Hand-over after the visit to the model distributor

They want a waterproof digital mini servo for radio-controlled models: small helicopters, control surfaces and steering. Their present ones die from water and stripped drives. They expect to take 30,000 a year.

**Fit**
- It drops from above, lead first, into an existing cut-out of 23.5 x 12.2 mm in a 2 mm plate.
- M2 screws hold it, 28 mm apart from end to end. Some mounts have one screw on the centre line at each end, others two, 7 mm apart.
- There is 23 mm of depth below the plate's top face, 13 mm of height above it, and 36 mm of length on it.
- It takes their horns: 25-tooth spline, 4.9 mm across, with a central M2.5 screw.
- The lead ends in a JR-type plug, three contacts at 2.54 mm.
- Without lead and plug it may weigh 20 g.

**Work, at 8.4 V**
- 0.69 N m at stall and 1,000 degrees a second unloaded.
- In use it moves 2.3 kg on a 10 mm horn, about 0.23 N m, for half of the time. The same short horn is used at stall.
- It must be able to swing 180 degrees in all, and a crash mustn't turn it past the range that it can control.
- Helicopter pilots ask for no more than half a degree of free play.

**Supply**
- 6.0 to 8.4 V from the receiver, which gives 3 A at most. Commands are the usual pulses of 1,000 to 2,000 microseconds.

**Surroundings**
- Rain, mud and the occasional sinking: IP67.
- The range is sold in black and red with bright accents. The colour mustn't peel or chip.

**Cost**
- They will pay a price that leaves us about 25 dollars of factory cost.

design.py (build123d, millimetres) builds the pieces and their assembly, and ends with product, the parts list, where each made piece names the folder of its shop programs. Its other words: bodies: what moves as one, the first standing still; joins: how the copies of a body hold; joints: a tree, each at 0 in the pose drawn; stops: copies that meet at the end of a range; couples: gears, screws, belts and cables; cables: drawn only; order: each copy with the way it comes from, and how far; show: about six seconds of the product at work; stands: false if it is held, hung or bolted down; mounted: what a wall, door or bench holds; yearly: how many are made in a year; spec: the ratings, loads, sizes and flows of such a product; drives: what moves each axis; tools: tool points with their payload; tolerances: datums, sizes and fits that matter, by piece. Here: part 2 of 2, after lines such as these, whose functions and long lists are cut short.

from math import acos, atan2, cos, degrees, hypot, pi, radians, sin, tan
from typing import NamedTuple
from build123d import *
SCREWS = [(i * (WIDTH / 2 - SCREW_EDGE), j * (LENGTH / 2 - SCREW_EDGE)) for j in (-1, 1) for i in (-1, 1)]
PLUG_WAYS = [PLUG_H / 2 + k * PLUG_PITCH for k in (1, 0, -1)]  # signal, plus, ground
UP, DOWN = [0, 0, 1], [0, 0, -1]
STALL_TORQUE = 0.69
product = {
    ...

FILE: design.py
    # Teeth, bores, thrust pads and the stop groove get a synthetic lithium EP grease with PTFE, 0.15 g in all, and the rings a film of silicone grease
    "order": [
        {"put": ["Top case-1"]},
        {"put": ["Idler pin-1", "Second pin-1"], "from": DOWN, "travel": 10},
        # The sensor shaft is pressed in with its flat toward the peg
        {"group": "output", "steps": [
            {"put": ["Output gear-1"]},
            {"put": ["Sensor shaft-1", "Stop peg-1"], "from": DOWN, "travel": 6},
            {"put": ["Upper bearing inner-1", "Upper bearing outer-1"], "from": UP, "travel": 8},
            {"put": ["Shaft ring-1"], "from": UP, "travel": 6}]},
        {"put": ["@output"], "from": DOWN, "travel": 18},
        {"group": "third", "steps": [{"put": ["Third pinion-1"]}, {"put": ["Third gear-1"], "from": DOWN, "travel": 4}]},
        {"put": ["@third"], "from": DOWN, "travel": 16},
        *[{"put": [f"{stage} gear-1"], "from": DOWN, "travel": 12} for stage in ("Second", "First")],
        # The middle case finds its place by steps: the sensor shaft enters the lower bearing, then the idler pin the deck, then the spigot its pilot
        {"group": "middle", "steps": [
            {"put": ["Middle case-1"]},
            {"put": ["Lower bearing inner-1", "Lower bearing outer-1"], "from": DOWN, "travel": 12},
            {"put": ["Case ring-2"], "from": UP, "travel": 4}]},
        {"put": ["@middle"], "from": DOWN, "travel": 12},
        # The motor's maker presses the pinion on, with the shaft backed up before the end cap closes
        {"put": ["Motor stator-1", "Motor rotor-1", "Motor pinion-1"], "from": DOWN, "travel": 18},
        {"put": ["Potentiometer body-1", "Potentiometer rotor-1"], "from": DOWN, "travel": 16},
        {"put": ["Control board-1"], "from": DOWN, "travel": 8},
        {"put": ["Case ring-1"], "from": DOWN, "travel": 8},
        {"group": "bottom", "steps": [
            {"put": ["Bottom case-1"]},
            {"put": ["Insulating film-1"], "from": UP, "travel": 8},
            {"put": ["Grommet-1"], "path": [[0, -3, 0], [0, 0, 8]]}]},
        # The five wires are soldered on the open board; the bottom case then slides along the lead, which draws the grommet home as it closes, and the plug goes on last
        {"put": ["@bottom"], "from": DOWN, "travel": 10},
        {"put": [f"Case screw-{k + 1}" for k in range(len(SCREWS))], "from": DOWN, "travel": 25},
        {"put": ["Plug housing-1", *[f"Plug contact-{k + 1}" for k in range(len(PLUG_WAYS))]], "from": UP, "travel": 15},
    ],
    "show": [{"move": {"output": 48}, "seconds": 1}, {"move": {"output": -48}, "seconds": 1}, {"move": {"output": 67}, "seconds": 1.5},
             {"move": {"output": -67}, "seconds": 1.5}, {"move": {"output": 0}, "seconds": 1}],
    # It works screwed down by the top case's two lugs, which take the load and its reaction
    "stands": False, "mounted": ["Top case-1"],
    "spec": {"grams": 20, "volts": 8.4, "watts": 20, "ip": 67,
             "loads": [{"joint": "output", "newton_metres": STALL_TORQUE}]},
}
